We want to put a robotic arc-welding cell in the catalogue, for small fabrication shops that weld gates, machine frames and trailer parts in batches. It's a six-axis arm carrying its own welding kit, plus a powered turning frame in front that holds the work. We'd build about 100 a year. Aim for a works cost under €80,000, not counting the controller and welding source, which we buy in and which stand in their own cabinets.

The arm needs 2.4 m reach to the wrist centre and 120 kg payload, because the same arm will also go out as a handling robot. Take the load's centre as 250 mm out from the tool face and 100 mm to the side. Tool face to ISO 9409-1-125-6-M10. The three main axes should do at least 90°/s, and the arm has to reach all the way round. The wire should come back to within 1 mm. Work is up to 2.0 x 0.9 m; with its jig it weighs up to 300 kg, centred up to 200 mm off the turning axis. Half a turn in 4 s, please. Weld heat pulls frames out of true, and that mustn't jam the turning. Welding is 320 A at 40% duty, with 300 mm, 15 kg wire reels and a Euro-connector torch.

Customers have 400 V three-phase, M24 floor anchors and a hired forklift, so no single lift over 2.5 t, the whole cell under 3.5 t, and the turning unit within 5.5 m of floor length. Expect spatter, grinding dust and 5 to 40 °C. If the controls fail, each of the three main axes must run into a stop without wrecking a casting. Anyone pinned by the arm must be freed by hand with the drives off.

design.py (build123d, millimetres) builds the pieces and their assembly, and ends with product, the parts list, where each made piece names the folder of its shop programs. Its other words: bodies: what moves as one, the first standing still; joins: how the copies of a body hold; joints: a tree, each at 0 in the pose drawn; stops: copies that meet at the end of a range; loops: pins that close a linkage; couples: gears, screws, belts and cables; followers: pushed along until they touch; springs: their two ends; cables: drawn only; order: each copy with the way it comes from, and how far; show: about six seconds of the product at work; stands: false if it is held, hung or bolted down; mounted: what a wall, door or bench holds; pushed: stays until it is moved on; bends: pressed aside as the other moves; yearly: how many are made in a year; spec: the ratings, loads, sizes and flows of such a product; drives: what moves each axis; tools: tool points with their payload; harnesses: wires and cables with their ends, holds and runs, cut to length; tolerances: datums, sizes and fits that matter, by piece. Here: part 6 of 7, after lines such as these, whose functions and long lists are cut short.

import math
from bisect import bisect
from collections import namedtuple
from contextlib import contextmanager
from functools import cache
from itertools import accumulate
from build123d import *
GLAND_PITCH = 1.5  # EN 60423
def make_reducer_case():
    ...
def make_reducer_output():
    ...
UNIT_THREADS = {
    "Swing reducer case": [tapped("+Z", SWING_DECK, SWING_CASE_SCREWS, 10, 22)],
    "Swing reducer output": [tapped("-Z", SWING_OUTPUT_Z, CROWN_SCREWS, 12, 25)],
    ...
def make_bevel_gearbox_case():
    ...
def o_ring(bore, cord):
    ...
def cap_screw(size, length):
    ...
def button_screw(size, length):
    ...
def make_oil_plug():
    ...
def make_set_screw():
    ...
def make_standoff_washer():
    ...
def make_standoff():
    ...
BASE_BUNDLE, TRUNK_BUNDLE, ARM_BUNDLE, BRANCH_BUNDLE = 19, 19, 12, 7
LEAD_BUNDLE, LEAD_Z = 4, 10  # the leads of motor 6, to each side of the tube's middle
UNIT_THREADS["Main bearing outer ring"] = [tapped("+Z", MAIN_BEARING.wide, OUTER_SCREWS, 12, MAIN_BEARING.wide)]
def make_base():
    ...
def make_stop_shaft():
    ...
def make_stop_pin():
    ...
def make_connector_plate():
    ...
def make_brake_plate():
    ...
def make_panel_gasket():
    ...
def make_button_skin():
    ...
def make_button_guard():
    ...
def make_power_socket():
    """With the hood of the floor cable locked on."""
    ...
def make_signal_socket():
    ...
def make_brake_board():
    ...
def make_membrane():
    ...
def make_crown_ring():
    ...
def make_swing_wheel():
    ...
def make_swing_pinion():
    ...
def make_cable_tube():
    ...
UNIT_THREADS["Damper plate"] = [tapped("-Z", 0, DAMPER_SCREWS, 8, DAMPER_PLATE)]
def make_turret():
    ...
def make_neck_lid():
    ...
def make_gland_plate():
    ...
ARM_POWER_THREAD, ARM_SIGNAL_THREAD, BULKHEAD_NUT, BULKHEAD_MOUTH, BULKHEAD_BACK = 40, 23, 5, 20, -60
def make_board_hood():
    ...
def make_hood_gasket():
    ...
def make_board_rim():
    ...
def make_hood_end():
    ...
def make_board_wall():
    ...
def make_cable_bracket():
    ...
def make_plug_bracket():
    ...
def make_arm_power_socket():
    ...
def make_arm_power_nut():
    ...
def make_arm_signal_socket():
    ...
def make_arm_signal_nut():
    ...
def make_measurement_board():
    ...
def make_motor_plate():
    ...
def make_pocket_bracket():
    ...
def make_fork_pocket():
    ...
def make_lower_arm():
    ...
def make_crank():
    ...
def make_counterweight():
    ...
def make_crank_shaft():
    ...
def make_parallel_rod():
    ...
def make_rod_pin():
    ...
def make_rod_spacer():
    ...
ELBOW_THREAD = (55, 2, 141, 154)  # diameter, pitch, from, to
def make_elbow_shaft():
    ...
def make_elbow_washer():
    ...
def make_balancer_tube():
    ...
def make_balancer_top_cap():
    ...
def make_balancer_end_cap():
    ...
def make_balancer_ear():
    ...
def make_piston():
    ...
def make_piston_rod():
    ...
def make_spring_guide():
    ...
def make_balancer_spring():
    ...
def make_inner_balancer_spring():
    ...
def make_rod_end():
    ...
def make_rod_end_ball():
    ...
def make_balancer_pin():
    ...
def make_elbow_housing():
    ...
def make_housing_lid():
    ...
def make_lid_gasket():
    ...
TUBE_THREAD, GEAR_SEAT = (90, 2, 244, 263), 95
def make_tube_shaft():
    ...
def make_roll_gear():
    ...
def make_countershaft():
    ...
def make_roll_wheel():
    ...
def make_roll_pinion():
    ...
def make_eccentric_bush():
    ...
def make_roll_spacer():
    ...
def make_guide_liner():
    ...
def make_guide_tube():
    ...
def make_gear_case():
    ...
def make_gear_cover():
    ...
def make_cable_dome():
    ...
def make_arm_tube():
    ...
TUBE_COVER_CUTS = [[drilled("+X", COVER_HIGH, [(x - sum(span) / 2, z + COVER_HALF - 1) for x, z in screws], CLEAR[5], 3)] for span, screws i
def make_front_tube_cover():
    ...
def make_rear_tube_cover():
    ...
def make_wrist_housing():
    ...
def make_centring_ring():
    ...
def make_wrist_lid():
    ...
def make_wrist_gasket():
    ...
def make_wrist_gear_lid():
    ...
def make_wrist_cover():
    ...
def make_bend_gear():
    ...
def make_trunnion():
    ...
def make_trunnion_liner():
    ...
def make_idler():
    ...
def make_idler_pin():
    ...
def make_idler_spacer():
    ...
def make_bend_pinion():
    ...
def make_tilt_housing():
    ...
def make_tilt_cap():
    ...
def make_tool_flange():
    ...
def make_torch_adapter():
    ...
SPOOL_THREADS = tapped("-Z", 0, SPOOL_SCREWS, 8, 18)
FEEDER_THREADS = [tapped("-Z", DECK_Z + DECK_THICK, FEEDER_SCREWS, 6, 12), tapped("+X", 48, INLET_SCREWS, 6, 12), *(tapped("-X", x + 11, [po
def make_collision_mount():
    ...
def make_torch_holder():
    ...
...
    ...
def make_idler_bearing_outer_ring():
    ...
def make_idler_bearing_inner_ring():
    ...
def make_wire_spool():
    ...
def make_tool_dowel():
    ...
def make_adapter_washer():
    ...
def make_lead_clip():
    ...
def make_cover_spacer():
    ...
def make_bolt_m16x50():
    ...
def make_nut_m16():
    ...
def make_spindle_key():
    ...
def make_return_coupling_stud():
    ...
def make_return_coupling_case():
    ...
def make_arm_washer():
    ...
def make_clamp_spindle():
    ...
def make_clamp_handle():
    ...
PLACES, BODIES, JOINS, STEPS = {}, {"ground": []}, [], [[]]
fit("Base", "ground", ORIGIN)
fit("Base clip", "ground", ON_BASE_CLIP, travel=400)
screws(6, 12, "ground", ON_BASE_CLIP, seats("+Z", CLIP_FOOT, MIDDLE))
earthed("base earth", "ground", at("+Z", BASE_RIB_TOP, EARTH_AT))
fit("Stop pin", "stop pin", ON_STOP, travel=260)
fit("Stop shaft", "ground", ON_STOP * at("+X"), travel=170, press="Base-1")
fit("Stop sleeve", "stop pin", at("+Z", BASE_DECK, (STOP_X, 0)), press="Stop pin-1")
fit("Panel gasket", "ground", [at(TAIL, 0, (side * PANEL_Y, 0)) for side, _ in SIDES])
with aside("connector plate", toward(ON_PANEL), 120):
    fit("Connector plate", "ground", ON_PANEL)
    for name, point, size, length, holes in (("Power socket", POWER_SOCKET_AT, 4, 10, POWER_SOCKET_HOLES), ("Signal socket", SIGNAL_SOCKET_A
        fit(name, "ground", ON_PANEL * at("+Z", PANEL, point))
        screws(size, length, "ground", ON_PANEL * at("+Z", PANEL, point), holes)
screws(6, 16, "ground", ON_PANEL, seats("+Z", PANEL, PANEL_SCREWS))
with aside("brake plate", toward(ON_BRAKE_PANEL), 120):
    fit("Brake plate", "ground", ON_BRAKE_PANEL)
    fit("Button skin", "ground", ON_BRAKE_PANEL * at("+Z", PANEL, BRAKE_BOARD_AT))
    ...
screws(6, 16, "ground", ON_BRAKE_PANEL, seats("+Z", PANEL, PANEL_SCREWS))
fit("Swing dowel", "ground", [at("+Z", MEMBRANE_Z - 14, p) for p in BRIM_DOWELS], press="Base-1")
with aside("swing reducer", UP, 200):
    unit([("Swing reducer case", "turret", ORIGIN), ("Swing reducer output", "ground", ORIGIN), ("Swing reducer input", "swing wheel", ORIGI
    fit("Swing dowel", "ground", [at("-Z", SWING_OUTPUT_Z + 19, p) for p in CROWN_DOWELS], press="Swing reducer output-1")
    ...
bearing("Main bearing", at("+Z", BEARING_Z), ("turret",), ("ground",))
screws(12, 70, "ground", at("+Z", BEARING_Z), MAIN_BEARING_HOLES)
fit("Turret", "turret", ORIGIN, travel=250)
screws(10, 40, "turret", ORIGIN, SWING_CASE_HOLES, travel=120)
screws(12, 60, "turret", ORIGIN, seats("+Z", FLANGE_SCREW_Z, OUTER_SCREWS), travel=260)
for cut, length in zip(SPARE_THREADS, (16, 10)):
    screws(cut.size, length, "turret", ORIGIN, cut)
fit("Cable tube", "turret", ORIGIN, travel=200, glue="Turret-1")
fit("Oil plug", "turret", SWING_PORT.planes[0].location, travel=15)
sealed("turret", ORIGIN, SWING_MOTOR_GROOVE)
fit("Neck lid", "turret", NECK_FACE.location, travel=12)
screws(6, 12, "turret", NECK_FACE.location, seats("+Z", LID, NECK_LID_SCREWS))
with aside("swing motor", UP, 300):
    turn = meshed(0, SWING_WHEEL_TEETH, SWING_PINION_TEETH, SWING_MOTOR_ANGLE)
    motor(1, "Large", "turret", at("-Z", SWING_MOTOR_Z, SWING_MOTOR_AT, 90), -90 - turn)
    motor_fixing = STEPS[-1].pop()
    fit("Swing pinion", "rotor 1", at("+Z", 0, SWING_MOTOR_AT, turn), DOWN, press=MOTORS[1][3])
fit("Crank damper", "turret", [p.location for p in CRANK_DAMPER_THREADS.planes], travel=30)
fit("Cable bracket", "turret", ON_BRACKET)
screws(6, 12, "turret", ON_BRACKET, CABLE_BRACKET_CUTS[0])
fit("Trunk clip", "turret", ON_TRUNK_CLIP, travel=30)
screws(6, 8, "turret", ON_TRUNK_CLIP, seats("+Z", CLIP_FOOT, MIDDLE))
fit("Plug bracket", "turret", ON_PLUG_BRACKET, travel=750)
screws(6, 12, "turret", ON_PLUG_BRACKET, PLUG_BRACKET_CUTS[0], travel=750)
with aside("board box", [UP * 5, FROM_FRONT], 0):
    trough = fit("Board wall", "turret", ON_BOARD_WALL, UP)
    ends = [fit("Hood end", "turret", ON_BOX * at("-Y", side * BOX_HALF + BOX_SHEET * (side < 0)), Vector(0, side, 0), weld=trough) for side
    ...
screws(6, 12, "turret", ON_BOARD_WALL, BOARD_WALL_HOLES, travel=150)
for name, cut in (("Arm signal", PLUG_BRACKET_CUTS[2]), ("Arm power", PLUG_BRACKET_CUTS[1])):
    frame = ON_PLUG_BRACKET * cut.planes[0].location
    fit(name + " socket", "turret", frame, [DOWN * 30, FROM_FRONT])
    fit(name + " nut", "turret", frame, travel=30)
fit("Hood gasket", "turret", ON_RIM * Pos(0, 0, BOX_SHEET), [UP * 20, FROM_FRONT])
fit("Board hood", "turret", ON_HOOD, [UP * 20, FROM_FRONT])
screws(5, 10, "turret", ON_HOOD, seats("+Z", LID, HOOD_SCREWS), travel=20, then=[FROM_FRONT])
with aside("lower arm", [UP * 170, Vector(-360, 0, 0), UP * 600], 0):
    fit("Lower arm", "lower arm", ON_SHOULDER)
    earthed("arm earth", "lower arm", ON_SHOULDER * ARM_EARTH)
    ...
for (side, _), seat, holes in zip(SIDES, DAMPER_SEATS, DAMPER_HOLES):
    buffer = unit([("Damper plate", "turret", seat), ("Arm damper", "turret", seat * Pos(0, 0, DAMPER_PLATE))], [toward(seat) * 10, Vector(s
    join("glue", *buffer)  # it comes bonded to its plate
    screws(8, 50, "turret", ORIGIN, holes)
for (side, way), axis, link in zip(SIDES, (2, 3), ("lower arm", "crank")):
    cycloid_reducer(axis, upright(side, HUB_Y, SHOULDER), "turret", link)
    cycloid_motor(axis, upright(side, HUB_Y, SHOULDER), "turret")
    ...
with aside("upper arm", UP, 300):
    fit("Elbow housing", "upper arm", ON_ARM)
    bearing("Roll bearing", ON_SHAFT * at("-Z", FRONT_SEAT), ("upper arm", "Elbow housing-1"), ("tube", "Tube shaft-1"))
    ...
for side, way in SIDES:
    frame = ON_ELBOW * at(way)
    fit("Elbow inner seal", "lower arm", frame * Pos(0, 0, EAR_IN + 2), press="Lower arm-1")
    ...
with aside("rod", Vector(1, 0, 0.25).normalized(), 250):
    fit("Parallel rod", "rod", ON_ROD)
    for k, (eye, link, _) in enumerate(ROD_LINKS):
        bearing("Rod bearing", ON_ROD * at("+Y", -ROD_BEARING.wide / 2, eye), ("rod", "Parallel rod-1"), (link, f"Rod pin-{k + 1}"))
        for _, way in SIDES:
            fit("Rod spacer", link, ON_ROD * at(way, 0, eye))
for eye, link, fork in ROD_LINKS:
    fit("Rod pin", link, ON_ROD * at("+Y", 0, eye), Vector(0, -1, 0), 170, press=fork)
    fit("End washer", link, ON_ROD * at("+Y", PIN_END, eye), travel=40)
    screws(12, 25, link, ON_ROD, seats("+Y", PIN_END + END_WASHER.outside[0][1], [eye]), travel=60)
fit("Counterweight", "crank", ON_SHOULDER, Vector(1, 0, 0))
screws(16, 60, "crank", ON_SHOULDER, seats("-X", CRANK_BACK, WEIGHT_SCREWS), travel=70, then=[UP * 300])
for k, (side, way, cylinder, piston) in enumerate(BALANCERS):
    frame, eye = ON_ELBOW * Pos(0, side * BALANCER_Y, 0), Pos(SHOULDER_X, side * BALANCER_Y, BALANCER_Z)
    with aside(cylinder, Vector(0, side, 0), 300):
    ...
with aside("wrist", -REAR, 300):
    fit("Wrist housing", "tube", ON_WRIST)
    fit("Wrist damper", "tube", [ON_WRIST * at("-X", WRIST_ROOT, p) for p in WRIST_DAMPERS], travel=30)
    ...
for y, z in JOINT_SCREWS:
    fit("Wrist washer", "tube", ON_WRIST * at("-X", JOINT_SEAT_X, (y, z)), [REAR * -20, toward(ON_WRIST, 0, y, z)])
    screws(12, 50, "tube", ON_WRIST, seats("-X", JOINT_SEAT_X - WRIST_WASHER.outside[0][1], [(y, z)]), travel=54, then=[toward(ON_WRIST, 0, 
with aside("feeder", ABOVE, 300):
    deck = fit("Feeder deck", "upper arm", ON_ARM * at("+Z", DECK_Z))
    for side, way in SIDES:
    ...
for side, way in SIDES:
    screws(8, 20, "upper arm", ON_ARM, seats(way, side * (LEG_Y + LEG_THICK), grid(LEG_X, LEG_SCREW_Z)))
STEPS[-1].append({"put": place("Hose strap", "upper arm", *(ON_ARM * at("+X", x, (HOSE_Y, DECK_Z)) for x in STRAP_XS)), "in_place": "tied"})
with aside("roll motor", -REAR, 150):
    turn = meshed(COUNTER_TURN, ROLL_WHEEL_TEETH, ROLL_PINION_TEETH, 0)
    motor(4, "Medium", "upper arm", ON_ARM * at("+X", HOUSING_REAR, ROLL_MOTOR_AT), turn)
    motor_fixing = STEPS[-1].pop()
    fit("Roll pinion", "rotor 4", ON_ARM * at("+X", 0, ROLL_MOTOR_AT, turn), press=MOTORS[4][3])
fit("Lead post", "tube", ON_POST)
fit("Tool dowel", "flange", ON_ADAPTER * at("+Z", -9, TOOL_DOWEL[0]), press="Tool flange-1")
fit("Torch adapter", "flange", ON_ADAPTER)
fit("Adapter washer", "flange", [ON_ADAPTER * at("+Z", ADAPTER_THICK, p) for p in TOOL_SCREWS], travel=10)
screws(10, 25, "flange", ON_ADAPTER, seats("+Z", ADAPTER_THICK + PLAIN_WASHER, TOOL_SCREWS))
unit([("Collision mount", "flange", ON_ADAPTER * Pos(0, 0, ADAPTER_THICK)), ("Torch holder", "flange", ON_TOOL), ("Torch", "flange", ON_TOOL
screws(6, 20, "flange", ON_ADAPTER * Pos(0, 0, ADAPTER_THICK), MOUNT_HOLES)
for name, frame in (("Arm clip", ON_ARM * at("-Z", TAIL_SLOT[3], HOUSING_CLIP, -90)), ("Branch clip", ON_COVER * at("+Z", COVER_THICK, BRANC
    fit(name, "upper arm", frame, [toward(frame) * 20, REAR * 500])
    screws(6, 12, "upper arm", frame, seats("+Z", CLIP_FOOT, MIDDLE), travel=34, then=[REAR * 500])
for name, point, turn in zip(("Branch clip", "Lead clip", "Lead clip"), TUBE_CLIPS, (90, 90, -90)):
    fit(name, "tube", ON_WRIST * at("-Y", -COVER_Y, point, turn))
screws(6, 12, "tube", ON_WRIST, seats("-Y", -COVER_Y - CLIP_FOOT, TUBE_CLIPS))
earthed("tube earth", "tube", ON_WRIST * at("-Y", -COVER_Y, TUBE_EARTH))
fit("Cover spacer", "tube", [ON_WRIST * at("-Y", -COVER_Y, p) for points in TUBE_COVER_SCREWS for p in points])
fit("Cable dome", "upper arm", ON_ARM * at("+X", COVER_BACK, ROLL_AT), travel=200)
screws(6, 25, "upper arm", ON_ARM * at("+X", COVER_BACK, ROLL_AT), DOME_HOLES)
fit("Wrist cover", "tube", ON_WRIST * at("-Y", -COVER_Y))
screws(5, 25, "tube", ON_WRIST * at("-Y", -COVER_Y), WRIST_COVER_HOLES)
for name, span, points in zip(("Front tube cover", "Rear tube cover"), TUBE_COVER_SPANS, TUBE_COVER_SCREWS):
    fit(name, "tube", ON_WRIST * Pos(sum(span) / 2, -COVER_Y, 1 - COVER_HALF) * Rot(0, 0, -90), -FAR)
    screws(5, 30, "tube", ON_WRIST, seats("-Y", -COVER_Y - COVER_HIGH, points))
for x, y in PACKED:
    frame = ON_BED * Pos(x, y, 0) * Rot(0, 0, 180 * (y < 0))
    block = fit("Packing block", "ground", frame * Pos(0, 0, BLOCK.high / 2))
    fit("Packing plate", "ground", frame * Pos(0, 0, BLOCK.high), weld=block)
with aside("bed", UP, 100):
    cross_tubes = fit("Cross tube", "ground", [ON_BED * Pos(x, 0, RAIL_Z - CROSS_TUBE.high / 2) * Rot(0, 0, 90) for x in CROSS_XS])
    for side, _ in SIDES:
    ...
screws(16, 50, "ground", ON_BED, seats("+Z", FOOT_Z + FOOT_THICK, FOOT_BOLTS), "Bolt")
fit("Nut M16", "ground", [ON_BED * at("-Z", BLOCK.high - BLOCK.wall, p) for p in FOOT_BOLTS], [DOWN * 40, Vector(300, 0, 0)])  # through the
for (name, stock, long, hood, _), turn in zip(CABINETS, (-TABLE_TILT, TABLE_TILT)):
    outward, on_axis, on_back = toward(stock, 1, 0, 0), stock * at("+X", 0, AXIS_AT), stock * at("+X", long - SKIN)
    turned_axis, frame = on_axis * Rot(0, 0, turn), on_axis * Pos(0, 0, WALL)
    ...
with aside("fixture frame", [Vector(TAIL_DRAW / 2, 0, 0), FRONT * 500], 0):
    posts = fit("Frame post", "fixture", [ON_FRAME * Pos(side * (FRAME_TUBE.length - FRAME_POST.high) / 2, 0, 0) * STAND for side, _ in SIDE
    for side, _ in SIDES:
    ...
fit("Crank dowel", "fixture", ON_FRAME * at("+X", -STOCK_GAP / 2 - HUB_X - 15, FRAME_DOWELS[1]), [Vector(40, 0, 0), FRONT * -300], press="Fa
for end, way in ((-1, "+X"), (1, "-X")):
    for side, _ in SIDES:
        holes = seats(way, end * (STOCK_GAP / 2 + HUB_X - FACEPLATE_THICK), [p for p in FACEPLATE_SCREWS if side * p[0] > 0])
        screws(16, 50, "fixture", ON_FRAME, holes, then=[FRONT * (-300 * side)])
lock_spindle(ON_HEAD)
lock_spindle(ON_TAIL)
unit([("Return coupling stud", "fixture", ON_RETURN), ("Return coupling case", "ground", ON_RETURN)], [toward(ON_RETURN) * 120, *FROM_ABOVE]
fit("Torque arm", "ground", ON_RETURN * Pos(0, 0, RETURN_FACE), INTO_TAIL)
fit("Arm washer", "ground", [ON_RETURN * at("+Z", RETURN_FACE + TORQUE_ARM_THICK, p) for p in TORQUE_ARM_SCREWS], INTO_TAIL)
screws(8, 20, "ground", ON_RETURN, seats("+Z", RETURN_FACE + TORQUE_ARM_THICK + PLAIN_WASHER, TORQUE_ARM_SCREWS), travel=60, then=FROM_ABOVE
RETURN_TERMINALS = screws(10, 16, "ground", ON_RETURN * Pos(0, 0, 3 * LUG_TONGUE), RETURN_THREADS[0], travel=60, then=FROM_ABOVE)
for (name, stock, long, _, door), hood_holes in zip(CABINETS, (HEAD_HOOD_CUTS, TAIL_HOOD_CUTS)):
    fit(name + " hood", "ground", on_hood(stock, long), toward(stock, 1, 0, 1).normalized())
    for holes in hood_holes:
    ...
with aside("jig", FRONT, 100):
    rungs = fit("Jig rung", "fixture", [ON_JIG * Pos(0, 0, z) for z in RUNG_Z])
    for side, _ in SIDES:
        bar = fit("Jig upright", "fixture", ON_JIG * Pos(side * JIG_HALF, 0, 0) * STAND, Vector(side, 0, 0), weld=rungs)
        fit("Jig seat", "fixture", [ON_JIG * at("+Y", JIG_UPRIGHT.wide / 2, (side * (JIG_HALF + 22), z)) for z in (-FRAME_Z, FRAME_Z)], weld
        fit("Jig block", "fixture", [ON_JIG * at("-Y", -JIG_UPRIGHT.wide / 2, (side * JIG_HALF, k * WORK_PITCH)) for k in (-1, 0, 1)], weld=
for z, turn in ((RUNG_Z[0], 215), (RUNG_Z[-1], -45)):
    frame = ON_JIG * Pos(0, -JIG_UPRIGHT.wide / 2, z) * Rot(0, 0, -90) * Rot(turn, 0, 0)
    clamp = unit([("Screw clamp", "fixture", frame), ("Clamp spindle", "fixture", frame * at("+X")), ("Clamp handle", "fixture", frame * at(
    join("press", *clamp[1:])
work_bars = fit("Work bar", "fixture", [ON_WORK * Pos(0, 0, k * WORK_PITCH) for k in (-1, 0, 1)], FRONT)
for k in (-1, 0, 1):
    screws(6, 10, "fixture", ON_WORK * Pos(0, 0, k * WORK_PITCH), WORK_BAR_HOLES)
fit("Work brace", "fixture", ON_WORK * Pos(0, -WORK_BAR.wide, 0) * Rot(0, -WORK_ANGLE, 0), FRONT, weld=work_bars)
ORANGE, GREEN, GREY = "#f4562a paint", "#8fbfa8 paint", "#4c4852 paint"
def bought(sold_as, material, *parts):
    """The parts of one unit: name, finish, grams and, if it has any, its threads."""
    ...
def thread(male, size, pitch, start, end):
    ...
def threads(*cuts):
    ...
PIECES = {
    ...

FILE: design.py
    **bought("slotted lock nut KM18 M90x2", "steel", ("Tube nut", "steel", 550, [thread(False, 90, 2, 0, 16)])),
    **bought("tab washer MB18, 90 x 126 x 1.75", "steel", ("Tab washer", "steel", 58)),
    **bought("slotted lock nut KM11 M55x2", "steel", ("Elbow nut", "steel", 160, [thread(False, 55, 2, 0, 11)])),
    **bought("parallel key DIN 6885 A 25 x 14 x 56", "steel C45", ("Roll key", "steel", 139)),
    **bought("parallel key DIN 6885 A 6 x 6 x 16", "steel C45", ("Wheel key", "steel", 4)),
    **bought("parallel key DIN 6885 A 8 x 7 x 70", "steel C45", ("Bend key", "steel", 30)),
    **bought("parallel key DIN 6885 A 16 x 10 x 56", "steel C45", ("Spindle key", "steel", 66)),
    **bought(f"rubber-lined P-clip {BASE_BUNDLE} x 15", "steel", ("Base clip", "zinc steel", 20)),
    **bought(f"rubber-lined P-clip {TRUNK_BUNDLE} x 15", "steel", ("Trunk clip", "zinc steel", 20)),
    **bought(f"rubber-lined P-clip {ARM_BUNDLE} x 15", "steel", ("Arm clip", "zinc steel", 17)),
    **bought(f"rubber-lined P-clip {BRANCH_BUNDLE} x 15", "steel", ("Branch clip", "zinc steel", 12)),
    **bought(f"rubber-lined P-clip {LEAD_BUNDLE} x 15", "steel", ("Lead clip", "zinc steel", 8)),
    **bought("M40 bulkhead socket, 20 poles, 630 V, with its nut", "brass",
             ("Arm power socket", "nickel", 240, [thread(True, ARM_POWER_THREAD, 1.5, 0, BULKHEAD_MOUTH)]), ("Arm power nut", "nickel", 20, [thread(False, ARM_POWER_THREAD, 1.5, 0, BULKHEAD_NUT)])),
    **bought("M23 bulkhead socket, 19 poles and screen contact, with its nut", "brass",
             ("Arm signal socket", "nickel", 80, [thread(True, ARM_SIGNAL_THREAD, 1, 0, BULKHEAD_MOUTH)]), ("Arm signal nut", "nickel", 10, [thread(False, ARM_SIGNAL_THREAD, 1, 0, BULKHEAD_NUT)])),
    **bought("cable gland M20 x 1.5 for 8 to 12 mm cable", "brass", ("Large gland", "nickel", 30, [thread(True, 20, GLAND_PITCH, 0, -8)])),
    **bought("cable gland M20 x 1.5 with sealing insert for three 4 mm cables", "brass", ("Triple gland", "nickel", 32, [thread(True, 20, GLAND_PITCH, 0, -8)])),
    **bought("cable gland M12 x 1.5 for 3 to 6 mm cable", "brass", ("Small gland", "nickel", 12, [thread(True, 12, GLAND_PITCH, 0, -8)])),
    **bought("magnetic oil plug M12 with seal", "steel", ("Oil plug", ORANGE, 13, [thread(True, 12, 1.75, 0, -10)])),
    **bought("hexagon standoff M3 x 8, male and female", "brass", ("Standoff", "brass", 2, [thread(True, 3, 0.5, 0, -5), thread(False, 3, 0.5, 8, 2)])),
    **bought("washer M3, ISO 7092", "steel", ("Standoff washer", "zinc steel", 0.08)),
    **bought("polyurethane buffer 75 x 55 with M12 stud", "rubber", ("Crank damper", "black rubber", 350, [thread(True, 12, 1.75, 0, -16)])),
    **bought("polyurethane buffer 20 x 15 with M6 stud", "rubber", ("Wrist damper", "black rubber", 10, [thread(True, 6, 1, 0, -10)])),
    **bought("flanged plain bush 35 x 39 x 26, steel backed, PTFE lined", "steel", ("Guide bush", "steel", 55)),
    **bought("polyurethane block buffer 90 x 50 x 80, 92 Shore A, on a steel plate with two M8 threads", "rubber", ("Arm damper", "black rubber", 430)),
    **bought("polyurethane block buffer 90 x 50 x 80, 92 Shore A, on a steel plate with two M8 threads", "steel", ("Damper plate", "zinc steel", 345, threads(*UNIT_THREADS["Damper plate"]))),
    **bought("drawn cup needle bearing HK 1512, 15 x 21 x 12", "bearing steel 100Cr6", ("Needle bearing", "ground steel", 11)),
    **bought("hardened washer ISO 7089 12, 300 HV, 13 x 24 x 2.5", "steel", ("Wrist washer", "blackened steel", 6)),
    **bought("peel shim 80.5 x 90 x 1, in layers of 0.05", "steel", ("Bend shim", "steel", 10)),
    **bought("split rubber grommet 34 x 8 for two leads", "rubber NBR", ("Lead grommet", "black rubber", 9)),
    **bought("hose strap 20 x 250", "rubber", ("Hose strap", "black rubber", 9)),
    **bought("washer ISO 7093 8, 8.4 x 24 x 2", "steel", ("Arm washer", "zinc steel", 6)),
    **bought("washer ISO 7089 10, 10.5 x 20 x 2", "steel", ("Adapter washer", "zinc steel", 3.6)),
    **bought("toothed lock washer DIN 6798 A 6.4", "steel", ("Earth washer", "zinc steel", 0.4)),
    **bought("spacer sleeve 10 x 5.3 x 18", "aluminium", ("Cover spacer", "aluminium", 3)),
    **bought("washer ISO 7094 12, 13.5 x 44 x 4", "steel", ("End washer", "zinc steel", 43)),
    **bought("hardened dowel pin 12 m6 x 40, steel, ISO 8734", "hardened steel, 60 HRC", ("Bend dowel", "ground steel", 35.51)),
    **bought("conical rubber bellows 50 to 164 x 34", "rubber CR", ("Stop sleeve", "black rubber", 75)),
    **bought("four-roll wire feeder 42 V 100 W with Euro connector", "steel",
             ("Wire feeder", "#c9788c paint", 9000, threads(*FEEDER_THREADS)),
             ("Feeder front", "black plastic", 900),
             ("Feeder inlets", "black plastic", 700)),
    **bought("spool case with 300 mm reel of 15 kg welding wire", "PP", ("Wire spool", "#46444c plastic", 16500, threads(SPOOL_THREADS))),
    **bought("robot MIG torch 350 A with holder and collision mount", "aluminium",
             ("Collision mount", "aluminium", 400),
             ("Torch holder", "aluminium", 450),
             ("Torch", "black plastic", 700)),
    **bought("spring post with ring for the torch lead", "steel", ("Lead post", "#26262a paint", 900, [thread(True, 10, 1.5, 0, -16)])),
    **bought("snap-in outlet filter 200 x 200", "ABS", ("Air filter", GREEN, 280)),
    **bought("screw clamp 200 x 60", "steel",
             ("Screw clamp", "zinc steel", 600, threads(CLAMP_THREAD)),
             ("Clamp spindle", "zinc steel", 55, [thread(True, 10, 1.5, 8, 70)]),
             ("Clamp handle", "#e8702a plastic", 40)),
    **bought("heavy-duty connector Han 24 B, 64 poles 16 A 500 V, with hood", "aluminium", ("Power socket", "#8d9094 paint", 700)),
    **bought("M23 flange socket, 12 poles", "brass", ("Signal socket", "nickel", 60)),
    **bought("rod end with spherical plain bearing, bore 25, with shouldered M24 stud", "steel",
             ("Rod end", ORANGE, 450, [thread(True, 24, 3, 52, 92)]),
             ("Rod end ball", "ground steel", 110)),
    "Bolt M16x40": {"bought": "ISO4017 M16x40"},
    "Set screw": {"bought": "ISO4026 M10x10"},
    "Swing dowel": {"bought": "ISO2338 10x24"},
    "Crank dowel": {"bought": "ISO2338 12x32"},
    "Case dowel": {"bought": "ISO2338 8x20"},
    "Tool dowel": {"bought": "ISO2338 10x20"},
    "Nut M16": {"bought": "ISO4032 M16"},
    "Bolt M16x50": {"bought": "ISO4017 M16x50"},

    **{name: {"bought": name.replace("Screw", "ISO4762")} for name in PLACES if name.startswith("Screw M")},
    **{name: {"bought": name.replace("Button screw", "ISO7380")} for name in PLACES if name.startswith("Button screw")},
    **{name: {"bought": name.replace("O-ring", "ORING"), "material": "rubber NBR"} for name in PLACES if name.startswith("O-ring")},
}
for name, (size, pitch, start, end) in (("Elbow shaft", ELBOW_THREAD), ("Tube shaft", TUBE_THREAD)):
    PIECES[name]["threads"] = [thread(True, size, pitch, start, end)]

if __name__ == "__main__":
    base = make_base()
    base_clip = make_base_clip()
    screw_m6x12 = cap_screw(6, 12)
    earth_washer = make_earth_washer()
    stop_pin = make_stop_pin()
    stop_shaft = make_stop_shaft()
    stop_sleeve = make_stop_sleeve()
    panel_gasket = make_panel_gasket()
    connector_plate = make_connector_plate()
    power_socket = make_power_socket()
    screw_m4x10 = cap_screw(4, 10)
    signal_socket = make_signal_socket()
    screw_m3x8 = cap_screw(3, 8)
    screw_m6x16 = cap_screw(6, 16)
    brake_plate = make_brake_plate()
    button_skin = make_button_skin()
    button_guard = make_button_guard()
    standoff_washer = make_standoff_washer()
    standoff = make_standoff()
    brake_board = make_brake_board()
    screw_m3x6 = cap_screw(3, 6)
    swing_dowel = make_swing_dowel()
    swing_reducer_case = make_swing_reducer_case()
    swing_reducer_output = make_swing_reducer_output()
    swing_reducer_input = make_swing_reducer_input()
    membrane = make_membrane()
    crown_ring = make_crown_ring()
    screw_m12x25 = cap_screw(12, 25)
    swing_wheel = make_swing_wheel()
    screw_m8x25 = cap_screw(8, 25)
    swing_seal = make_swing_seal()
    o_ring_307x3 = o_ring(307, 3)
    main_bearing_outer_ring = make_main_bearing_outer_ring()
    main_bearing_inner_ring = make_main_bearing_inner_ring()
    screw_m12x70 = cap_screw(12, 70)
    turret = make_turret()
    screw_m10x40 = cap_screw(10, 40)
    screw_m12x60 = cap_screw(12, 60)
    screw_m10x16 = cap_screw(10, 16)
    screw_m6x10 = cap_screw(6, 10)
    cable_tube = make_cable_tube()
    oil_plug = make_oil_plug()
    o_ring_120x4 = o_ring(120, 4)
    neck_lid = make_neck_lid()
    large_motor_stator = make_large_motor_stator()
    large_motor_rotor = make_large_motor_rotor()
    large_motor_brake = make_large_motor_brake()
    large_motor_resolver = make_large_motor_resolver()
    screw_m12x35 = cap_screw(12, 35)
    swing_pinion = make_swing_pinion()
    crank_damper = make_crank_damper()
    cable_bracket = make_cable_bracket()
    trunk_clip = make_trunk_clip()
    screw_m6x8 = cap_screw(6, 8)
    board_wall = make_board_wall()
    hood_end = make_hood_end()
    board_rim = make_board_rim()
    measurement_board = make_measurement_board()
    small_gland = make_small_gland()
    triple_gland = make_triple_gland()
    plug_bracket = make_plug_bracket()
    arm_signal_socket = make_arm_signal_socket()
    arm_signal_nut = make_arm_signal_nut()
    arm_power_socket = make_arm_power_socket()
    arm_power_nut = make_arm_power_nut()
    hood_gasket = make_hood_gasket()
    board_hood = make_board_hood()
    screw_m5x10 = cap_screw(5, 10)
    lower_arm = make_lower_arm()
    crank_bearing_outer_ring = make_crank_bearing_outer_ring()
    crank_bearing_inner_ring = make_crank_bearing_inner_ring()
    crank = make_crank()
    crank_shaft = make_crank_shaft()
    crank_dowel = make_crank_dowel()
    screw_m16x100 = cap_screw(16, 100)
    damper_plate = make_damper_plate()
    arm_damper = make_arm_damper()
    screw_m8x50 = cap_screw(8, 50)
    reducer_case = make_reducer_case()
    reducer_output = make_reducer_output()
    reducer_input = make_reducer_input()
    o_ring_255x3 = o_ring(255, 3)
    o_ring_140x3 = o_ring(140, 3)
    o_ring_192x3 = o_ring(192, 3)
    screw_m16x140 = cap_screw(16, 140)
    motor_plate = make_motor_plate()
    screw_m16x60 = cap_screw(16, 60)
    gland_plate = make_gland_plate()
    screw_m6x20 = cap_screw(6, 20)
    large_gland = make_large_gland()
    pocket_bracket = make_pocket_bracket()
    fork_pocket = make_fork_pocket()
    screw_m12x30 = cap_screw(12, 30)
    elbow_housing = make_elbow_housing()
    roll_bearing_outer_ring = make_roll_bearing_outer_ring()
    roll_bearing_inner_ring = make_roll_bearing_inner_ring()
    tube_seal = make_tube_seal()
    arm_tube = make_arm_tube()
    tube_shaft = make_tube_shaft()
    screw_m12x40 = cap_screw(12, 40)
    guide_seal = make_guide_seal()
    roll_spacer = make_roll_spacer()
    roll_key = make_roll_key()
    gear_case = make_gear_case()
    o_ring_235x4 = o_ring(235, 4)
    o_ring_104x4 = o_ring(104, 4)
    case_dowel = make_case_dowel()
    eccentric_bush = make_eccentric_bush()
    screw_m8x55 = cap_screw(8, 55)
    counter_bearing_outer_ring = make_counter_bearing_outer_ring()
    counter_bearing_inner_ring = make_counter_bearing_inner_ring()
    roll_gear = make_roll_gear()
    tab_washer = make_tab_washer()
    tube_nut = make_tube_nut()
    countershaft = make_countershaft()
    wheel_key = make_wheel_key()
    roll_wheel = make_roll_wheel()
    gear_cover = make_gear_cover()
    needle_bearing = make_needle_bearing()
    screw_m6x25 = cap_screw(6, 25)
    screw_m8x130 = cap_screw(8, 130)
    guide_tube = make_guide_tube()
    guide_liner = make_guide_liner()
    lid_gasket = make_lid_gasket()
    housing_lid = make_housing_lid()
    elbow_inner_seal = make_elbow_inner_seal()
    elbow_shaft = make_elbow_shaft()
    elbow_washer = make_elbow_washer()
    bolt_m16x40 = make_bolt_m16x40()
    elbow_bearing_outer_ring = make_elbow_bearing_outer_ring()
    elbow_bearing_inner_ring = make_elbow_bearing_inner_ring()
    elbow_nut = make_elbow_nut()
    elbow_outer_seal = make_elbow_outer_seal()
    parallel_rod = make_parallel_rod()
    rod_bearing_outer_ring = make_rod_bearing_outer_ring()
    rod_bearing_inner_ring = make_rod_bearing_inner_ring()
    rod_spacer = make_rod_spacer()
    rod_pin = make_rod_pin()
    end_washer = make_end_washer()
    counterweight = make_counterweight()
    balancer_tube = make_balancer_tube()
    balancer_end_cap = make_balancer_end_cap()
    guide_bush = make_guide_bush()
    spring_guide = make_spring_guide()
    balancer_spring = make_balancer_spring()
    inner_balancer_spring = make_inner_balancer_spring()
    piston_rod = make_piston_rod()
    piston = make_piston()
    screw_m16x50 = cap_screw(16, 50)
    balancer_top_cap = make_balancer_top_cap()
    balancer_ear = make_balancer_ear()
    ear_bearing_outer_ring = make_ear_bearing_outer_ring()
    ear_bearing_inner_ring = make_ear_bearing_inner_ring()
    screw_m6x35 = cap_screw(6, 35)
    rod_end = make_rod_end()
    rod_end_ball = make_rod_end_ball()
    balancer_pin = make_balancer_pin()
    wrist_housing = make_wrist_housing()
    wrist_damper = make_wrist_damper()
    tilt_housing = make_tilt_housing()
    turn_reducer_case = make_turn_reducer_case()
    turn_reducer_output = make_turn_reducer_output()
    turn_reducer_input = make_turn_reducer_input()
    small_motor_stator = make_small_motor_stator()
    small_motor_rotor = make_small_motor_rotor()
    small_motor_brake = make_small_motor_brake()
    small_motor_resolver = make_small_motor_resolver()
    screw_m6x30 = cap_screw(6, 30)
    lead_grommet = make_lead_grommet()
    tilt_cap = make_tilt_cap()
    screw_m5x16 = cap_screw(5, 16)
    tool_flange = make_tool_flange()
    screw_m8x20 = cap_screw(8, 20)
    pinion_seal = make_pinion_seal()
    pinion_bearing_outer_ring = make_pinion_bearing_outer_ring()
    pinion_bearing_inner_ring = make_pinion_bearing_inner_ring()
    bend_bearing_outer_ring = make_bend_bearing_outer_ring()
    bend_bearing_inner_ring = make_bend_bearing_inner_ring()
    bend_shim = make_bend_shim()
    trunnion = make_trunnion()
    screw_m10x35 = cap_screw(10, 35)
    bend_dowel = make_bend_dowel()
    bend_gear = make_bend_gear()
    screw_m10x60 = cap_screw(10, 60)
    trunnion_liner = make_trunnion_liner()
    bevel_gearbox_case = make_bevel_gearbox_case()
    bevel_gearbox_output = make_bevel_gearbox_output()
    bevel_gearbox_input = make_bevel_gearbox_input()
    screw_m8x35 = cap_screw(8, 35)
    medium_motor_stator = make_medium_motor_stator()
    medium_motor_rotor = make_medium_motor_rotor()
    medium_motor_brake = make_medium_motor_brake()
    medium_motor_resolver = make_medium_motor_resolver()
    bend_pinion = make_bend_pinion()
    bend_key = make_bend_key()
    idler = make_idler()
    idler_bearing_outer_ring = make_idler_bearing_outer_ring()
    idler_bearing_inner_ring = make_idler_bearing_inner_ring()
    idler_pin = make_idler_pin()
    idler_spacer = make_idler_spacer()
    wrist_gear_lid = make_wrist_gear_lid()
    screw_m5x20 = cap_screw(5, 20)
    wrist_gasket = make_wrist_gasket()
    wrist_lid = make_wrist_lid()
    centring_ring = make_centring_ring()
    wrist_washer = make_wrist_washer()
    screw_m12x50 = cap_screw(12, 50)
    feeder_deck = make_feeder_deck()
    feeder_rail = make_feeder_rail()
    feeder_leg = make_feeder_leg()
    hose_boom = make_hose_boom()
    saddle_bar = make_saddle_bar()
    saddle_cheek = make_saddle_cheek()
    spool_plate = make_spool_plate()
    wire_spool = make_wire_spool()
    wire_feeder = make_wire_feeder()
    feeder_front = make_feeder_front()
    feeder_inlets = make_feeder_inlets()
    hose_strap = make_hose_strap()
    roll_pinion = make_roll_pinion()
    lead_post = make_lead_post()
    tool_dowel = make_tool_dowel()
    torch_adapter = make_torch_adapter()
    adapter_washer = make_adapter_washer()
    screw_m10x25 = cap_screw(10, 25)
    collision_mount = make_collision_mount()
    torch_holder = make_torch_holder()
    torch = make_torch()
    arm_clip = make_arm_clip()
    branch_clip = make_branch_clip()
    lead_clip = make_lead_clip()
    cover_spacer = make_cover_spacer()
    cable_dome = make_cable_dome()
    wrist_cover = make_wrist_cover()
    screw_m5x25 = cap_screw(5, 25)
    front_tube_cover = make_front_tube_cover()
    screw_m5x30 = cap_screw(5, 30)
    rear_tube_cover = make_rear_tube_cover()
    packing_block = make_packing_block()
    packing_plate = make_packing_plate()
    cross_tube = make_cross_tube()
    foot_plate = make_foot_plate()
    bed_rail = make_bed_rail()
    bed_pad = make_bed_pad()
    head_sole = make_head_sole()
    inner_wall = make_inner_wall()
    head_bulkhead = make_head_bulkhead()
    link_boss = make_link_boss()
    head_side = make_head_side()
    head_back = make_head_back()
    hood_cleat = make_hood_cleat()
    head_spindle = make_head_spindle()
    spindle_key = make_spindle_key()
    spindle_hub = make_spindle_hub()
    drive_plate = make_drive_plate()
    drive_post = make_drive_post()
    torque_link = make_torque_link()
    flange_bearing_housing = make_flange_bearing_housing()
    flange_bearing_insert = make_flange_bearing_insert()
    bolt_m16x50 = make_bolt_m16x50()
    nut_m16 = make_nut_m16()
    tail_sole = make_tail_sole()
    torque_post = make_torque_post()
    tail_side = make_tail_side()
    tail_back = make_tail_back()
    tail_spindle = make_tail_spindle()
    frame_post = make_frame_post()
    frame_tube = make_frame_tube()
    frame_cap = make_frame_cap()
    frame_lug = make_frame_lug()
    faceplate = make_faceplate()
    faceplate_pilot = make_faceplate_pilot()
    set_screw = make_set_screw()
    return_coupling_stud = make_return_coupling_stud()
    return_coupling_case = make_return_coupling_case()
    torque_arm = make_torque_arm()
    arm_washer = make_arm_washer()
    head_hood = make_head_hood()
    button_screw_m6x16 = button_screw(6, 16)
    head_door = make_head_door()
    screw_m5x8 = cap_screw(5, 8)
    air_filter = make_air_filter()
    tail_hood = make_tail_hood()
    tail_door = make_tail_door()
    jig_rung = make_jig_rung()
    jig_upright = make_jig_upright()
    jig_seat = make_jig_seat()
    jig_block = make_jig_block()
    screw_clamp = make_screw_clamp()
    clamp_spindle = make_clamp_spindle()
    clamp_handle = make_clamp_handle()
    work_bar = make_work_bar()
    work_brace = make_work_brace()
    assembly = Compound(children=[
        *[where * base for where in PLACES["Base"]],  # Base
        *[where * base_clip for where in PLACES["Base clip"]],  # Base clip
        *[where * screw_m6x12 for where in PLACES["Screw M6x12"]],  # Screw M6x12
        *[where * earth_washer for where in PLACES["Earth washer"]],  # Earth washer
        *[where * stop_pin for where in PLACES["Stop pin"]],  # Stop pin
        *[where * stop_shaft for where in PLACES["Stop shaft"]],  # Stop shaft
        *[where * stop_sleeve for where in PLACES["Stop sleeve"]],  # Stop sleeve
        *[where * panel_gasket for where in PLACES["Panel gasket"]],  # Panel gasket
        *[where * connector_plate for where in PLACES["Connector plate"]],  # Connector plate
        *[where * power_socket for where in PLACES["Power socket"]],  # Power socket
        *[where * screw_m4x10 for where in PLACES["Screw M4x10"]],  # Screw M4x10
        *[where * signal_socket for where in PLACES["Signal socket"]],  # Signal socket
        *[where * screw_m3x8 for where in PLACES["Screw M3x8"]],  # Screw M3x8
        *[where * screw_m6x16 for where in PLACES["Screw M6x16"]],  # Screw M6x16
        *[where * brake_plate for where in PLACES["Brake plate"]],  # Brake plate
        *[where * button_skin for where in PLACES["Button skin"]],  # Button skin
        *[where * button_guard for where in PLACES["Button guard"]],  # Button guard
        *[where * standoff_washer for where in PLACES["Standoff washer"]],  # Standoff washer
        *[where * standoff for where in PLACES["Standoff"]],  # Standoff
        *[where * brake_board for where in PLACES["Brake board"]],  # Brake board
        *[where * screw_m3x6 for where in PLACES["Screw M3x6"]],  # Screw M3x6
        *[where * swing_dowel for where in PLACES["Swing dowel"]],  # Swing dowel
        *[where * swing_reducer_case for where in PLACES["Swing reducer case"]],  # Swing reducer case
        *[where * swing_reducer_output for where in PLACES["Swing reducer output"]],  # Swing reducer output
        *[where * swing_reducer_input for where in PLACES["Swing reducer input"]],  # Swing reducer input
        *[where * membrane for where in PLACES["Membrane"]],  # Membrane
        *[where * crown_ring for where in PLACES["Crown ring"]],  # Crown ring
        *[where * screw_m12x25 for where in PLACES["Screw M12x25"]],  # Screw M12x25
        *[where * swing_wheel for where in PLACES["Swing wheel"]],  # Swing wheel
        *[where * screw_m8x25 for where in PLACES["Screw M8x25"]],  # Screw M8x25
        *[where * swing_seal for where in PLACES["Swing seal"]],  # Swing seal
        *[where * o_ring_307x3 for where in PLACES["O-ring 307x3"]],  # O-ring 307x3
        *[where * main_bearing_outer_ring for where in PLACES["Main bearing outer ring"]],  # Main bearing outer ring
        *[where * main_bearing_inner_ring for where in PLACES["Main bearing inner ring"]],  # Main bearing inner ring
        *[where * screw_m12x70 for where in PLACES["Screw M12x70"]],  # Screw M12x70
        *[where * turret for where in PLACES["Turret"]],  # Turret
        *[where * screw_m10x40 for where in PLACES["Screw M10x40"]],  # Screw M10x40
        *[where * screw_m12x60 for where in PLACES["Screw M12x60"]],  # Screw M12x60
        *[where * screw_m10x16 for where in PLACES["Screw M10x16"]],  # Screw M10x16
        *[where * screw_m6x10 for where in PLACES["Screw M6x10"]],  # Screw M6x10
        *[where * cable_tube for where in PLACES["Cable tube"]],  # Cable tube
        *[where * oil_plug for where in PLACES["Oil plug"]],  # Oil plug
        *[where * o_ring_120x4 for where in PLACES["O-ring 120x4"]],  # O-ring 120x4
        *[where * neck_lid for where in PLACES["Neck lid"]],  # Neck lid
        *[where * large_motor_stator for where in PLACES["Large motor stator"]],  # Large motor stator
        *[where * large_motor_rotor for where in PLACES["Large motor rotor"]],  # Large motor rotor
        *[where * large_motor_brake for where in PLACES["Large motor brake"]],  # Large motor brake
        *[where * large_motor_resolver for where in PLACES["Large motor resolver"]],  # Large motor resolver
        *[where * screw_m12x35 for where in PLACES["Screw M12x35"]],  # Screw M12x35
        *[where * swing_pinion for where in PLACES["Swing pinion"]],  # Swing pinion
        *[where * crank_damper for where in PLACES["Crank damper"]],  # Crank damper
        *[where * cable_bracket for where in PLACES["Cable bracket"]],  # Cable bracket
        *[where * trunk_clip for where in PLACES["Trunk clip"]],  # Trunk clip
        *[where * screw_m6x8 for where in PLACES["Screw M6x8"]],  # Screw M6x8
        *[where * board_wall for where in PLACES["Board wall"]],  # Board wall
        *[where * hood_end for where in PLACES["Hood end"]],  # Hood end
        *[where * board_rim for where in PLACES["Board rim"]],  # Board rim
        *[where * measurement_board for where in PLACES["Measurement board"]],  # Measurement board
        *[where * small_gland for where in PLACES["Small gland"]],  # Small gland
        *[where * triple_gland for where in PLACES["Triple gland"]],  # Triple gland
        *[where * plug_bracket for where in PLACES["Plug bracket"]],  # Plug bracket
        *[where * arm_signal_socket for where in PLACES["Arm signal socket"]],  # Arm signal socket
        *[where * arm_signal_nut for where in PLACES["Arm signal nut"]],  # Arm signal nut
        *[where * arm_power_socket for where in PLACES["Arm power socket"]],  # Arm power socket
        *[where * arm_power_nut for where in PLACES["Arm power nut"]],  # Arm power nut
        *[where * hood_gasket for where in PLACES["Hood gasket"]],  # Hood gasket
        *[where * board_hood for where in PLACES["Board hood"]],  # Board hood
        *[where * screw_m5x10 for where in PLACES["Screw M5x10"]],  # Screw M5x10
        *[where * lower_arm for where in PLACES["Lower arm"]],  # Lower arm
        *[where * crank_bearing_outer_ring for where in PLACES["Crank bearing outer ring"]],  # Crank bearing outer ring
        *[where * crank_bearing_inner_ring for where in PLACES["Crank bearing inner ring"]],  # Crank bearing inner ring
        *[where * crank for where in PLACES["Crank"]],  # Crank
        *[where * crank_shaft for where in PLACES["Crank shaft"]],  # Crank shaft
        *[where * crank_dowel for where in PLACES["Crank dowel"]],  # Crank dowel
        *[where * screw_m16x100 for where in PLACES["Screw M16x100"]],  # Screw M16x100
        *[where * damper_plate for where in PLACES["Damper plate"]],  # Damper plate
        *[where * arm_damper for where in PLACES["Arm damper"]],  # Arm damper
        *[where * screw_m8x50 for where in PLACES["Screw M8x50"]],  # Screw M8x50
        *[where * reducer_case for where in PLACES["Reducer case"]],  # Reducer case
        *[where * reducer_output for where in PLACES["Reducer output"]],  # Reducer output
        *[where * reducer_input for where in PLACES["Reducer input"]],  # Reducer input
        *[where * o_ring_255x3 for where in PLACES["O-ring 255x3"]],  # O-ring 255x3
        *[where * o_ring_140x3 for where in PLACES["O-ring 140x3"]],  # O-ring 140x3
        *[where * o_ring_192x3 for where in PLACES["O-ring 192x3"]],  # O-ring 192x3
        *[where * screw_m16x140 for where in PLACES["Screw M16x140"]],  # Screw M16x140
        *[where * motor_plate for where in PLACES["Motor plate"]],  # Motor plate
        *[where * screw_m16x60 for where in PLACES["Screw M16x60"]],  # Screw M16x60

        *[where * gland_plate for where in PLACES["Gland plate"]],  # Gland plate
        *[where * screw_m6x20 for where in PLACES["Screw M6x20"]],  # Screw M6x20
        *[where * large_gland for where in PLACES["Large gland"]],  # Large gland
        *[where * pocket_bracket for where in PLACES["Pocket bracket"]],  # Pocket bracket
        *[where * fork_pocket for where in PLACES["Fork pocket"]],  # Fork pocket
        *[where * screw_m12x30 for where in PLACES["Screw M12x30"]],  # Screw M12x30
        *[where * elbow_housing for where in PLACES["Elbow housing"]],  # Elbow housing
        *[where * roll_bearing_outer_ring for where in PLACES["Roll bearing outer ring"]],  # Roll bearing outer ring
        *[where * roll_bearing_inner_ring for where in PLACES["Roll bearing inner ring"]],  # Roll bearing inner ring
        *[where * tube_seal for where in PLACES["Tube seal"]],  # Tube seal
        *[where * arm_tube for where in PLACES["Arm tube"]],  # Arm tube
        *[where * tube_shaft for where in PLACES["Tube shaft"]],  # Tube shaft
        *[where * screw_m12x40 for where in PLACES["Screw M12x40"]],  # Screw M12x40
        *[where * guide_seal for where in PLACES["Guide seal"]],  # Guide seal
        *[where * roll_spacer for where in PLACES["Roll spacer"]],  # Roll spacer
        *[where * roll_key for where in PLACES["Roll key"]],  # Roll key
        *[where * gear_case for where in PLACES["Gear case"]],  # Gear case
        *[where * o_ring_235x4 for where in PLACES["O-ring 235x4"]],  # O-ring 235x4
        *[where * o_ring_104x4 for where in PLACES["O-ring 104x4"]],  # O-ring 104x4
        *[where * case_dowel for where in PLACES["Case dowel"]],  # Case dowel
        *[where * eccentric_bush for where in PLACES["Eccentric bush"]],  # Eccentric bush
        *[where * screw_m8x55 for where in PLACES["Screw M8x55"]],  # Screw M8x55
        *[where * counter_bearing_outer_ring for where in PLACES["Counter bearing outer ring"]],  # Counter bearing outer ring
        *[where * counter_bearing_inner_ring for where in PLACES["Counter bearing inner ring"]],  # Counter bearing inner ring
        *[where * roll_gear for where in PLACES["Roll gear"]],  # Roll gear
        *[where * tab_washer for where in PLACES["Tab washer"]],  # Tab washer
        *[where * tube_nut for where in PLACES["Tube nut"]],  # Tube nut
        *[where * countershaft for where in PLACES["Countershaft"]],  # Countershaft
        *[where * wheel_key for where in PLACES["Wheel key"]],  # Wheel key
        *[where * roll_wheel for where in PLACES["Roll wheel"]],  # Roll wheel
        *[where * gear_cover for where in PLACES["Gear cover"]],  # Gear cover
        *[where * needle_bearing for where in PLACES["Needle bearing"]],  # Needle bearing
        *[where * screw_m6x25 for where in PLACES["Screw M6x25"]],  # Screw M6x25
        *[where * screw_m8x130 for where in PLACES["Screw M8x130"]],  # Screw M8x130
        *[where * guide_tube for where in PLACES["Guide tube"]],  # Guide tube
        *[where * guide_liner for where in PLACES["Guide liner"]],  # Guide liner
        *[where * lid_gasket for where in PLACES["Lid gasket"]],  # Lid gasket
        *[where * housing_lid for where in PLACES["Housing lid"]],  # Housing lid
        *[where * elbow_inner_seal for where in PLACES["Elbow inner seal"]],  # Elbow inner seal
        *[where * elbow_shaft for where in PLACES["Elbow shaft"]],  # Elbow shaft
        *[where * elbow_washer for where in PLACES["Elbow washer"]],  # Elbow washer
        *[where * bolt_m16x40 for where in PLACES["Bolt M16x40"]],  # Bolt M16x40
        *[where * elbow_bearing_outer_ring for where in PLACES["Elbow bearing outer ring"]],  # Elbow bearing outer ring
        *[where * elbow_bearing_inner_ring for where in PLACES["Elbow bearing inner ring"]],  # Elbow bearing inner ring
        *[where * elbow_nut for where in PLACES["Elbow nut"]],  # Elbow nut
        *[where * elbow_outer_seal for where in PLACES["Elbow outer seal"]],  # Elbow outer seal
        *[where * parallel_rod for where in PLACES["Parallel rod"]],  # Parallel rod
        *[where * rod_bearing_outer_ring for where in PLACES["Rod bearing outer ring"]],  # Rod bearing outer ring
        *[where * rod_bearing_inner_ring for where in PLACES["Rod bearing inner ring"]],  # Rod bearing inner ring
        *[where * rod_spacer for where in PLACES["Rod spacer"]],  # Rod spacer
        *[where * rod_pin for where in PLACES["Rod pin"]],  # Rod pin
        *[where * end_washer for where in PLACES["End washer"]],  # End washer
        *[where * counterweight for where in PLACES["Counterweight"]],  # Counterweight
        *[where * balancer_tube for where in PLACES["Balancer tube"]],  # Balancer tube
        *[where * balancer_end_cap for where in PLACES["Balancer end cap"]],  # Balancer end cap
        *[where * guide_bush for where in PLACES["Guide bush"]],  # Guide bush
        *[where * spring_guide for where in PLACES["Spring guide"]],  # Spring guide
        *[where * balancer_spring for where in PLACES["Balancer spring"]],  # Balancer spring
        *[where * inner_balancer_spring for where in PLACES["Inner balancer spring"]],  # Inner balancer spring
        *[where * piston_rod for where in PLACES["Piston rod"]],  # Piston rod
        *[where * piston for where in PLACES["Piston"]],  # Piston
        *[where * screw_m16x50 for where in PLACES["Screw M16x50"]],  # Screw M16x50
        *[where * balancer_top_cap for where in PLACES["Balancer top cap"]],  # Balancer top cap
        *[where * balancer_ear for where in PLACES["Balancer ear"]],  # Balancer ear
        *[where * ear_bearing_outer_ring for where in PLACES["Ear bearing outer ring"]],  # Ear bearing outer ring
        *[where * ear_bearing_inner_ring for where in PLACES["Ear bearing inner ring"]],  # Ear bearing inner ring
        *[where * screw_m6x35 for where in PLACES["Screw M6x35"]],  # Screw M6x35
        *[where * rod_end for where in PLACES["Rod end"]],  # Rod end
        *[where * rod_end_ball for where in PLACES["Rod end ball"]],  # Rod end ball
        *[where * balancer_pin for where in PLACES["Balancer pin"]],  # Balancer pin
        *[where * wrist_housing for where in PLACES["Wrist housing"]],  # Wrist housing
        *[where * wrist_damper for where in PLACES["Wrist damper"]],  # Wrist damper
        *[where * tilt_housing for where in PLACES["Tilt housing"]],  # Tilt housing
        *[where * turn_reducer_case for where in PLACES["Turn reducer case"]],  # Turn reducer case
        *[where * turn_reducer_output for where in PLACES["Turn reducer output"]],  # Turn reducer output
        *[where * turn_reducer_input for where in PLACES["Turn reducer input"]],  # Turn reducer input
        *[where * small_motor_stator for where in PLACES["Small motor stator"]],  # Small motor stator
        *[where * small_motor_rotor for where in PLACES["Small motor rotor"]],  # Small motor rotor
        *[where * small_motor_brake for where in PLACES["Small motor brake"]],  # Small motor brake
        *[where * small_motor_resolver for where in PLACES["Small motor resolver"]],  # Small motor resolver
        *[where * screw_m6x30 for where in PLACES["Screw M6x30"]],  # Screw M6x30
        *[where * lead_grommet for where in PLACES["Lead grommet"]],  # Lead grommet
        *[where * tilt_cap for where in PLACES["Tilt cap"]],  # Tilt cap
        *[where * screw_m5x16 for where in PLACES["Screw M5x16"]],  # Screw M5x16
        *[where * tool_flange for where in PLACES["Tool flange"]],  # Tool flange
        *[where * screw_m8x20 for where in PLACES["Screw M8x20"]],  # Screw M8x20
        *[where * pinion_seal for where in PLACES["Pinion seal"]],  # Pinion seal
        *[where * pinion_bearing_outer_ring for where in PLACES["Pinion bearing outer ring"]],  # Pinion bearing outer ring
        *[where * pinion_bearing_inner_ring for where in PLACES["Pinion bearing inner ring"]],  # Pinion bearing inner ring
        *[where * bend_bearing_outer_ring for where in PLACES["Bend bearing outer ring"]],  # Bend bearing outer ring
        *[where * bend_bearing_inner_ring for where in PLACES["Bend bearing inner ring"]],  # Bend bearing inner ring
        *[where * bend_shim for where in PLACES["Bend shim"]],  # Bend shim
        *[where * trunnion for where in PLACES["Trunnion"]],  # Trunnion
        *[where * screw_m10x35 for where in PLACES["Screw M10x35"]],  # Screw M10x35
        *[where * bend_dowel for where in PLACES["Bend dowel"]],  # Bend dowel
        *[where * bend_gear for where in PLACES["Bend gear"]],  # Bend gear
        *[where * screw_m10x60 for where in PLACES["Screw M10x60"]],  # Screw M10x60
        *[where * trunnion_liner for where in PLACES["Trunnion liner"]],  # Trunnion liner
        *[where * bevel_gearbox_case for where in PLACES["Bevel gearbox case"]],  # Bevel gearbox case
        *[where * bevel_gearbox_output for where in PLACES["Bevel gearbox output"]],  # Bevel gearbox output
        *[where * bevel_gearbox_input for where in PLACES["Bevel gearbox input"]],  # Bevel gearbox input
        *[where * screw_m8x35 for where in PLACES["Screw M8x35"]],  # Screw M8x35
        *[where * medium_motor_stator for where in PLACES["Medium motor stator"]],  # Medium motor stator
        *[where * medium_motor_rotor for where in PLACES["Medium motor rotor"]],  # Medium motor rotor
        *[where * medium_motor_brake for where in PLACES["Medium motor brake"]],  # Medium motor brake
        *[where * medium_motor_resolver for where in PLACES["Medium motor resolver"]],  # Medium motor resolver
        *[where * bend_pinion for where in PLACES["Bend pinion"]],  # Bend pinion
        *[where * bend_key for where in PLACES["Bend key"]],  # Bend key
        *[where * idler for where in PLACES["Idler"]],  # Idler
        *[where * idler_bearing_outer_ring for where in PLACES["Idler bearing outer ring"]],  # Idler bearing outer ring
        *[where * idler_bearing_inner_ring for where in PLACES["Idler bearing inner ring"]],  # Idler bearing inner ring
        *[where * idler_pin for where in PLACES["Idler pin"]],  # Idler pin
        *[where * idler_spacer for where in PLACES["Idler spacer"]],  # Idler spacer
        *[where * wrist_gear_lid for where in PLACES["Wrist gear lid"]],  # Wrist gear lid
        *[where * screw_m5x20 for where in PLACES["Screw M5x20"]],  # Screw M5x20
        *[where * wrist_gasket for where in PLACES["Wrist gasket"]],  # Wrist gasket
        *[where * wrist_lid for where in PLACES["Wrist lid"]],  # Wrist lid
        *[where * centring_ring for where in PLACES["Centring ring"]],  # Centring ring
        *[where * wrist_washer for where in PLACES["Wrist washer"]],  # Wrist washer
        *[where * screw_m12x50 for where in PLACES["Screw M12x50"]],  # Screw M12x50
        *[where * feeder_deck for where in PLACES["Feeder deck"]],  # Feeder deck
        *[where * feeder_rail for where in PLACES["Feeder rail"]],  # Feeder rail
        *[where * feeder_leg for where in PLACES["Feeder leg"]],  # Feeder leg
        *[where * hose_boom for where in PLACES["Hose boom"]],  # Hose boom
        *[where * saddle_bar for where in PLACES["Saddle bar"]],  # Saddle bar
        *[where * saddle_cheek for where in PLACES["Saddle cheek"]],  # Saddle cheek
        *[where * spool_plate for where in PLACES["Spool plate"]],  # Spool plate
        *[where * wire_spool for where in PLACES["Wire spool"]],  # Wire spool
        *[where * wire_feeder for where in PLACES["Wire feeder"]],  # Wire feeder
        *[where * feeder_front for where in PLACES["Feeder front"]],  # Feeder front
        *[where * feeder_inlets for where in PLACES["Feeder inlets"]],  # Feeder inlets
        *[where * hose_strap for where in PLACES["Hose strap"]],  # Hose strap
        *[where * roll_pinion for where in PLACES["Roll pinion"]],  # Roll pinion
        *[where * lead_post for where in PLACES["Lead post"]],  # Lead post
        *[where * tool_dowel for where in PLACES["Tool dowel"]],  # Tool dowel
        *[where * torch_adapter for where in PLACES["Torch adapter"]],  # Torch adapter
        *[where * adapter_washer for where in PLACES["Adapter washer"]],  # Adapter washer
        *[where * screw_m10x25 for where in PLACES["Screw M10x25"]],  # Screw M10x25
        *[where * collision_mount for where in PLACES["Collision mount"]],  # Collision mount
        *[where * torch_holder for where in PLACES["Torch holder"]],  # Torch holder
        *[where * torch for where in PLACES["Torch"]],  # Torch
        *[where * arm_clip for where in PLACES["Arm clip"]],  # Arm clip
        *[where * branch_clip for where in PLACES["Branch clip"]],  # Branch clip
        *[where * lead_clip for where in PLACES["Lead clip"]],  # Lead clip
        *[where * cover_spacer for where in PLACES["Cover spacer"]],  # Cover spacer
        *[where * cable_dome for where in PLACES["Cable dome"]],  # Cable dome
        *[where * wrist_cover for where in PLACES["Wrist cover"]],  # Wrist cover
        *[where * screw_m5x25 for where in PLACES["Screw M5x25"]],  # Screw M5x25
        *[where * front_tube_cover for where in PLACES["Front tube cover"]],  # Front tube cover
        *[where * screw_m5x30 for where in PLACES["Screw M5x30"]],  # Screw M5x30
        *[where * rear_tube_cover for where in PLACES["Rear tube cover"]],  # Rear tube cover
        *[where * packing_block for where in PLACES["Packing block"]],  # Packing block
        *[where * packing_plate for where in PLACES["Packing plate"]],  # Packing plate
        *[where * cross_tube for where in PLACES["Cross tube"]],  # Cross tube
        *[where * foot_plate for where in PLACES["Foot plate"]],  # Foot plate
        *[where * bed_rail for where in PLACES["Bed rail"]],  # Bed rail
        *[where * bed_pad for where in PLACES["Bed pad"]],  # Bed pad
        *[where * head_sole for where in PLACES["Head sole"]],  # Head sole
        *[where * inner_wall for where in PLACES["Inner wall"]],  # Inner wall
        *[where * head_bulkhead for where in PLACES["Head bulkhead"]],  # Head bulkhead
        *[where * link_boss for where in PLACES["Link boss"]],  # Link boss
        *[where * head_side for where in PLACES["Head side"]],  # Head side
        *[where * head_back for where in PLACES["Head back"]],  # Head back
        *[where * hood_cleat for where in PLACES["Hood cleat"]],  # Hood cleat
        *[where * head_spindle for where in PLACES["Head spindle"]],  # Head spindle
        *[where * spindle_key for where in PLACES["Spindle key"]],  # Spindle key
        *[where * spindle_hub for where in PLACES["Spindle hub"]],  # Spindle hub
        *[where * drive_plate for where in PLACES["Drive plate"]],  # Drive plate
        *[where * drive_post for where in PLACES["Drive post"]],  # Drive post
        *[where * torque_link for where in PLACES["Torque link"]],  # Torque link
        *[where * flange_bearing_housing for where in PLACES["Flange bearing housing"]],  # Flange bearing housing
        *[where * flange_bearing_insert for where in PLACES["Flange bearing insert"]],  # Flange bearing insert
        *[where * bolt_m16x50 for where in PLACES["Bolt M16x50"]],  # Bolt M16x50
        *[where * nut_m16 for where in PLACES["Nut M16"]],  # Nut M16
        *[where * tail_sole for where in PLACES["Tail sole"]],  # Tail sole
        *[where * torque_post for where in PLACES["Torque post"]],  # Torque post
        *[where * tail_side for where in PLACES["Tail side"]],  # Tail side
        *[where * tail_back for where in PLACES["Tail back"]],  # Tail back
        *[where * tail_spindle for where in PLACES["Tail spindle"]],  # Tail spindle
        *[where * frame_post for where in PLACES["Frame post"]],  # Frame post
        *[where * frame_tube for where in PLACES["Frame tube"]],  # Frame tube
        *[where * frame_cap for where in PLACES["Frame cap"]],  # Frame cap
        *[where * frame_lug for where in PLACES["Frame lug"]],  # Frame lug
        *[where * faceplate for where in PLACES["Faceplate"]],  # Faceplate
        *[where * faceplate_pilot for where in PLACES["Faceplate pilot"]],  # Faceplate pilot
        *[where * set_screw for where in PLACES["Set screw"]],  # Set screw
        *[where * return_coupling_stud for where in PLACES["Return coupling stud"]],  # Return coupling stud
        *[where * return_coupling_case for where in PLACES["Return coupling case"]],  # Return coupling case
        *[where * torque_arm for where in PLACES["Torque arm"]],  # Torque arm
        *[where * arm_washer for where in PLACES["Arm washer"]],  # Arm washer
        *[where * head_hood for where in PLACES["Head hood"]],  # Head hood
        *[where * button_screw_m6x16 for where in PLACES["Button screw M6x16"]],  # Button screw M6x16
        *[where * head_door for where in PLACES["Head door"]],  # Head door
        *[where * screw_m5x8 for where in PLACES["Screw M5x8"]],  # Screw M5x8
        *[where * air_filter for where in PLACES["Air filter"]],  # Air filter
        *[where * tail_hood for where in PLACES["Tail hood"]],  # Tail hood
        *[where * tail_door for where in PLACES["Tail door"]],  # Tail door
        *[where * jig_rung for where in PLACES["Jig rung"]],  # Jig rung
        *[where * jig_upright for where in PLACES["Jig upright"]],  # Jig upright
        *[where * jig_seat for where in PLACES["Jig seat"]],  # Jig seat
        *[where * jig_block for where in PLACES["Jig block"]],  # Jig block
        *[where * screw_clamp for where in PLACES["Screw clamp"]],  # Screw clamp
        *[where * clamp_spindle for where in PLACES["Clamp spindle"]],  # Clamp spindle
        *[where * clamp_handle for where in PLACES["Clamp handle"]],  # Clamp handle
        *[where * work_bar for where in PLACES["Work bar"]],  # Work bar
        *[where * work_brace for where in PLACES["Work brace"]],  # Work brace
    ])
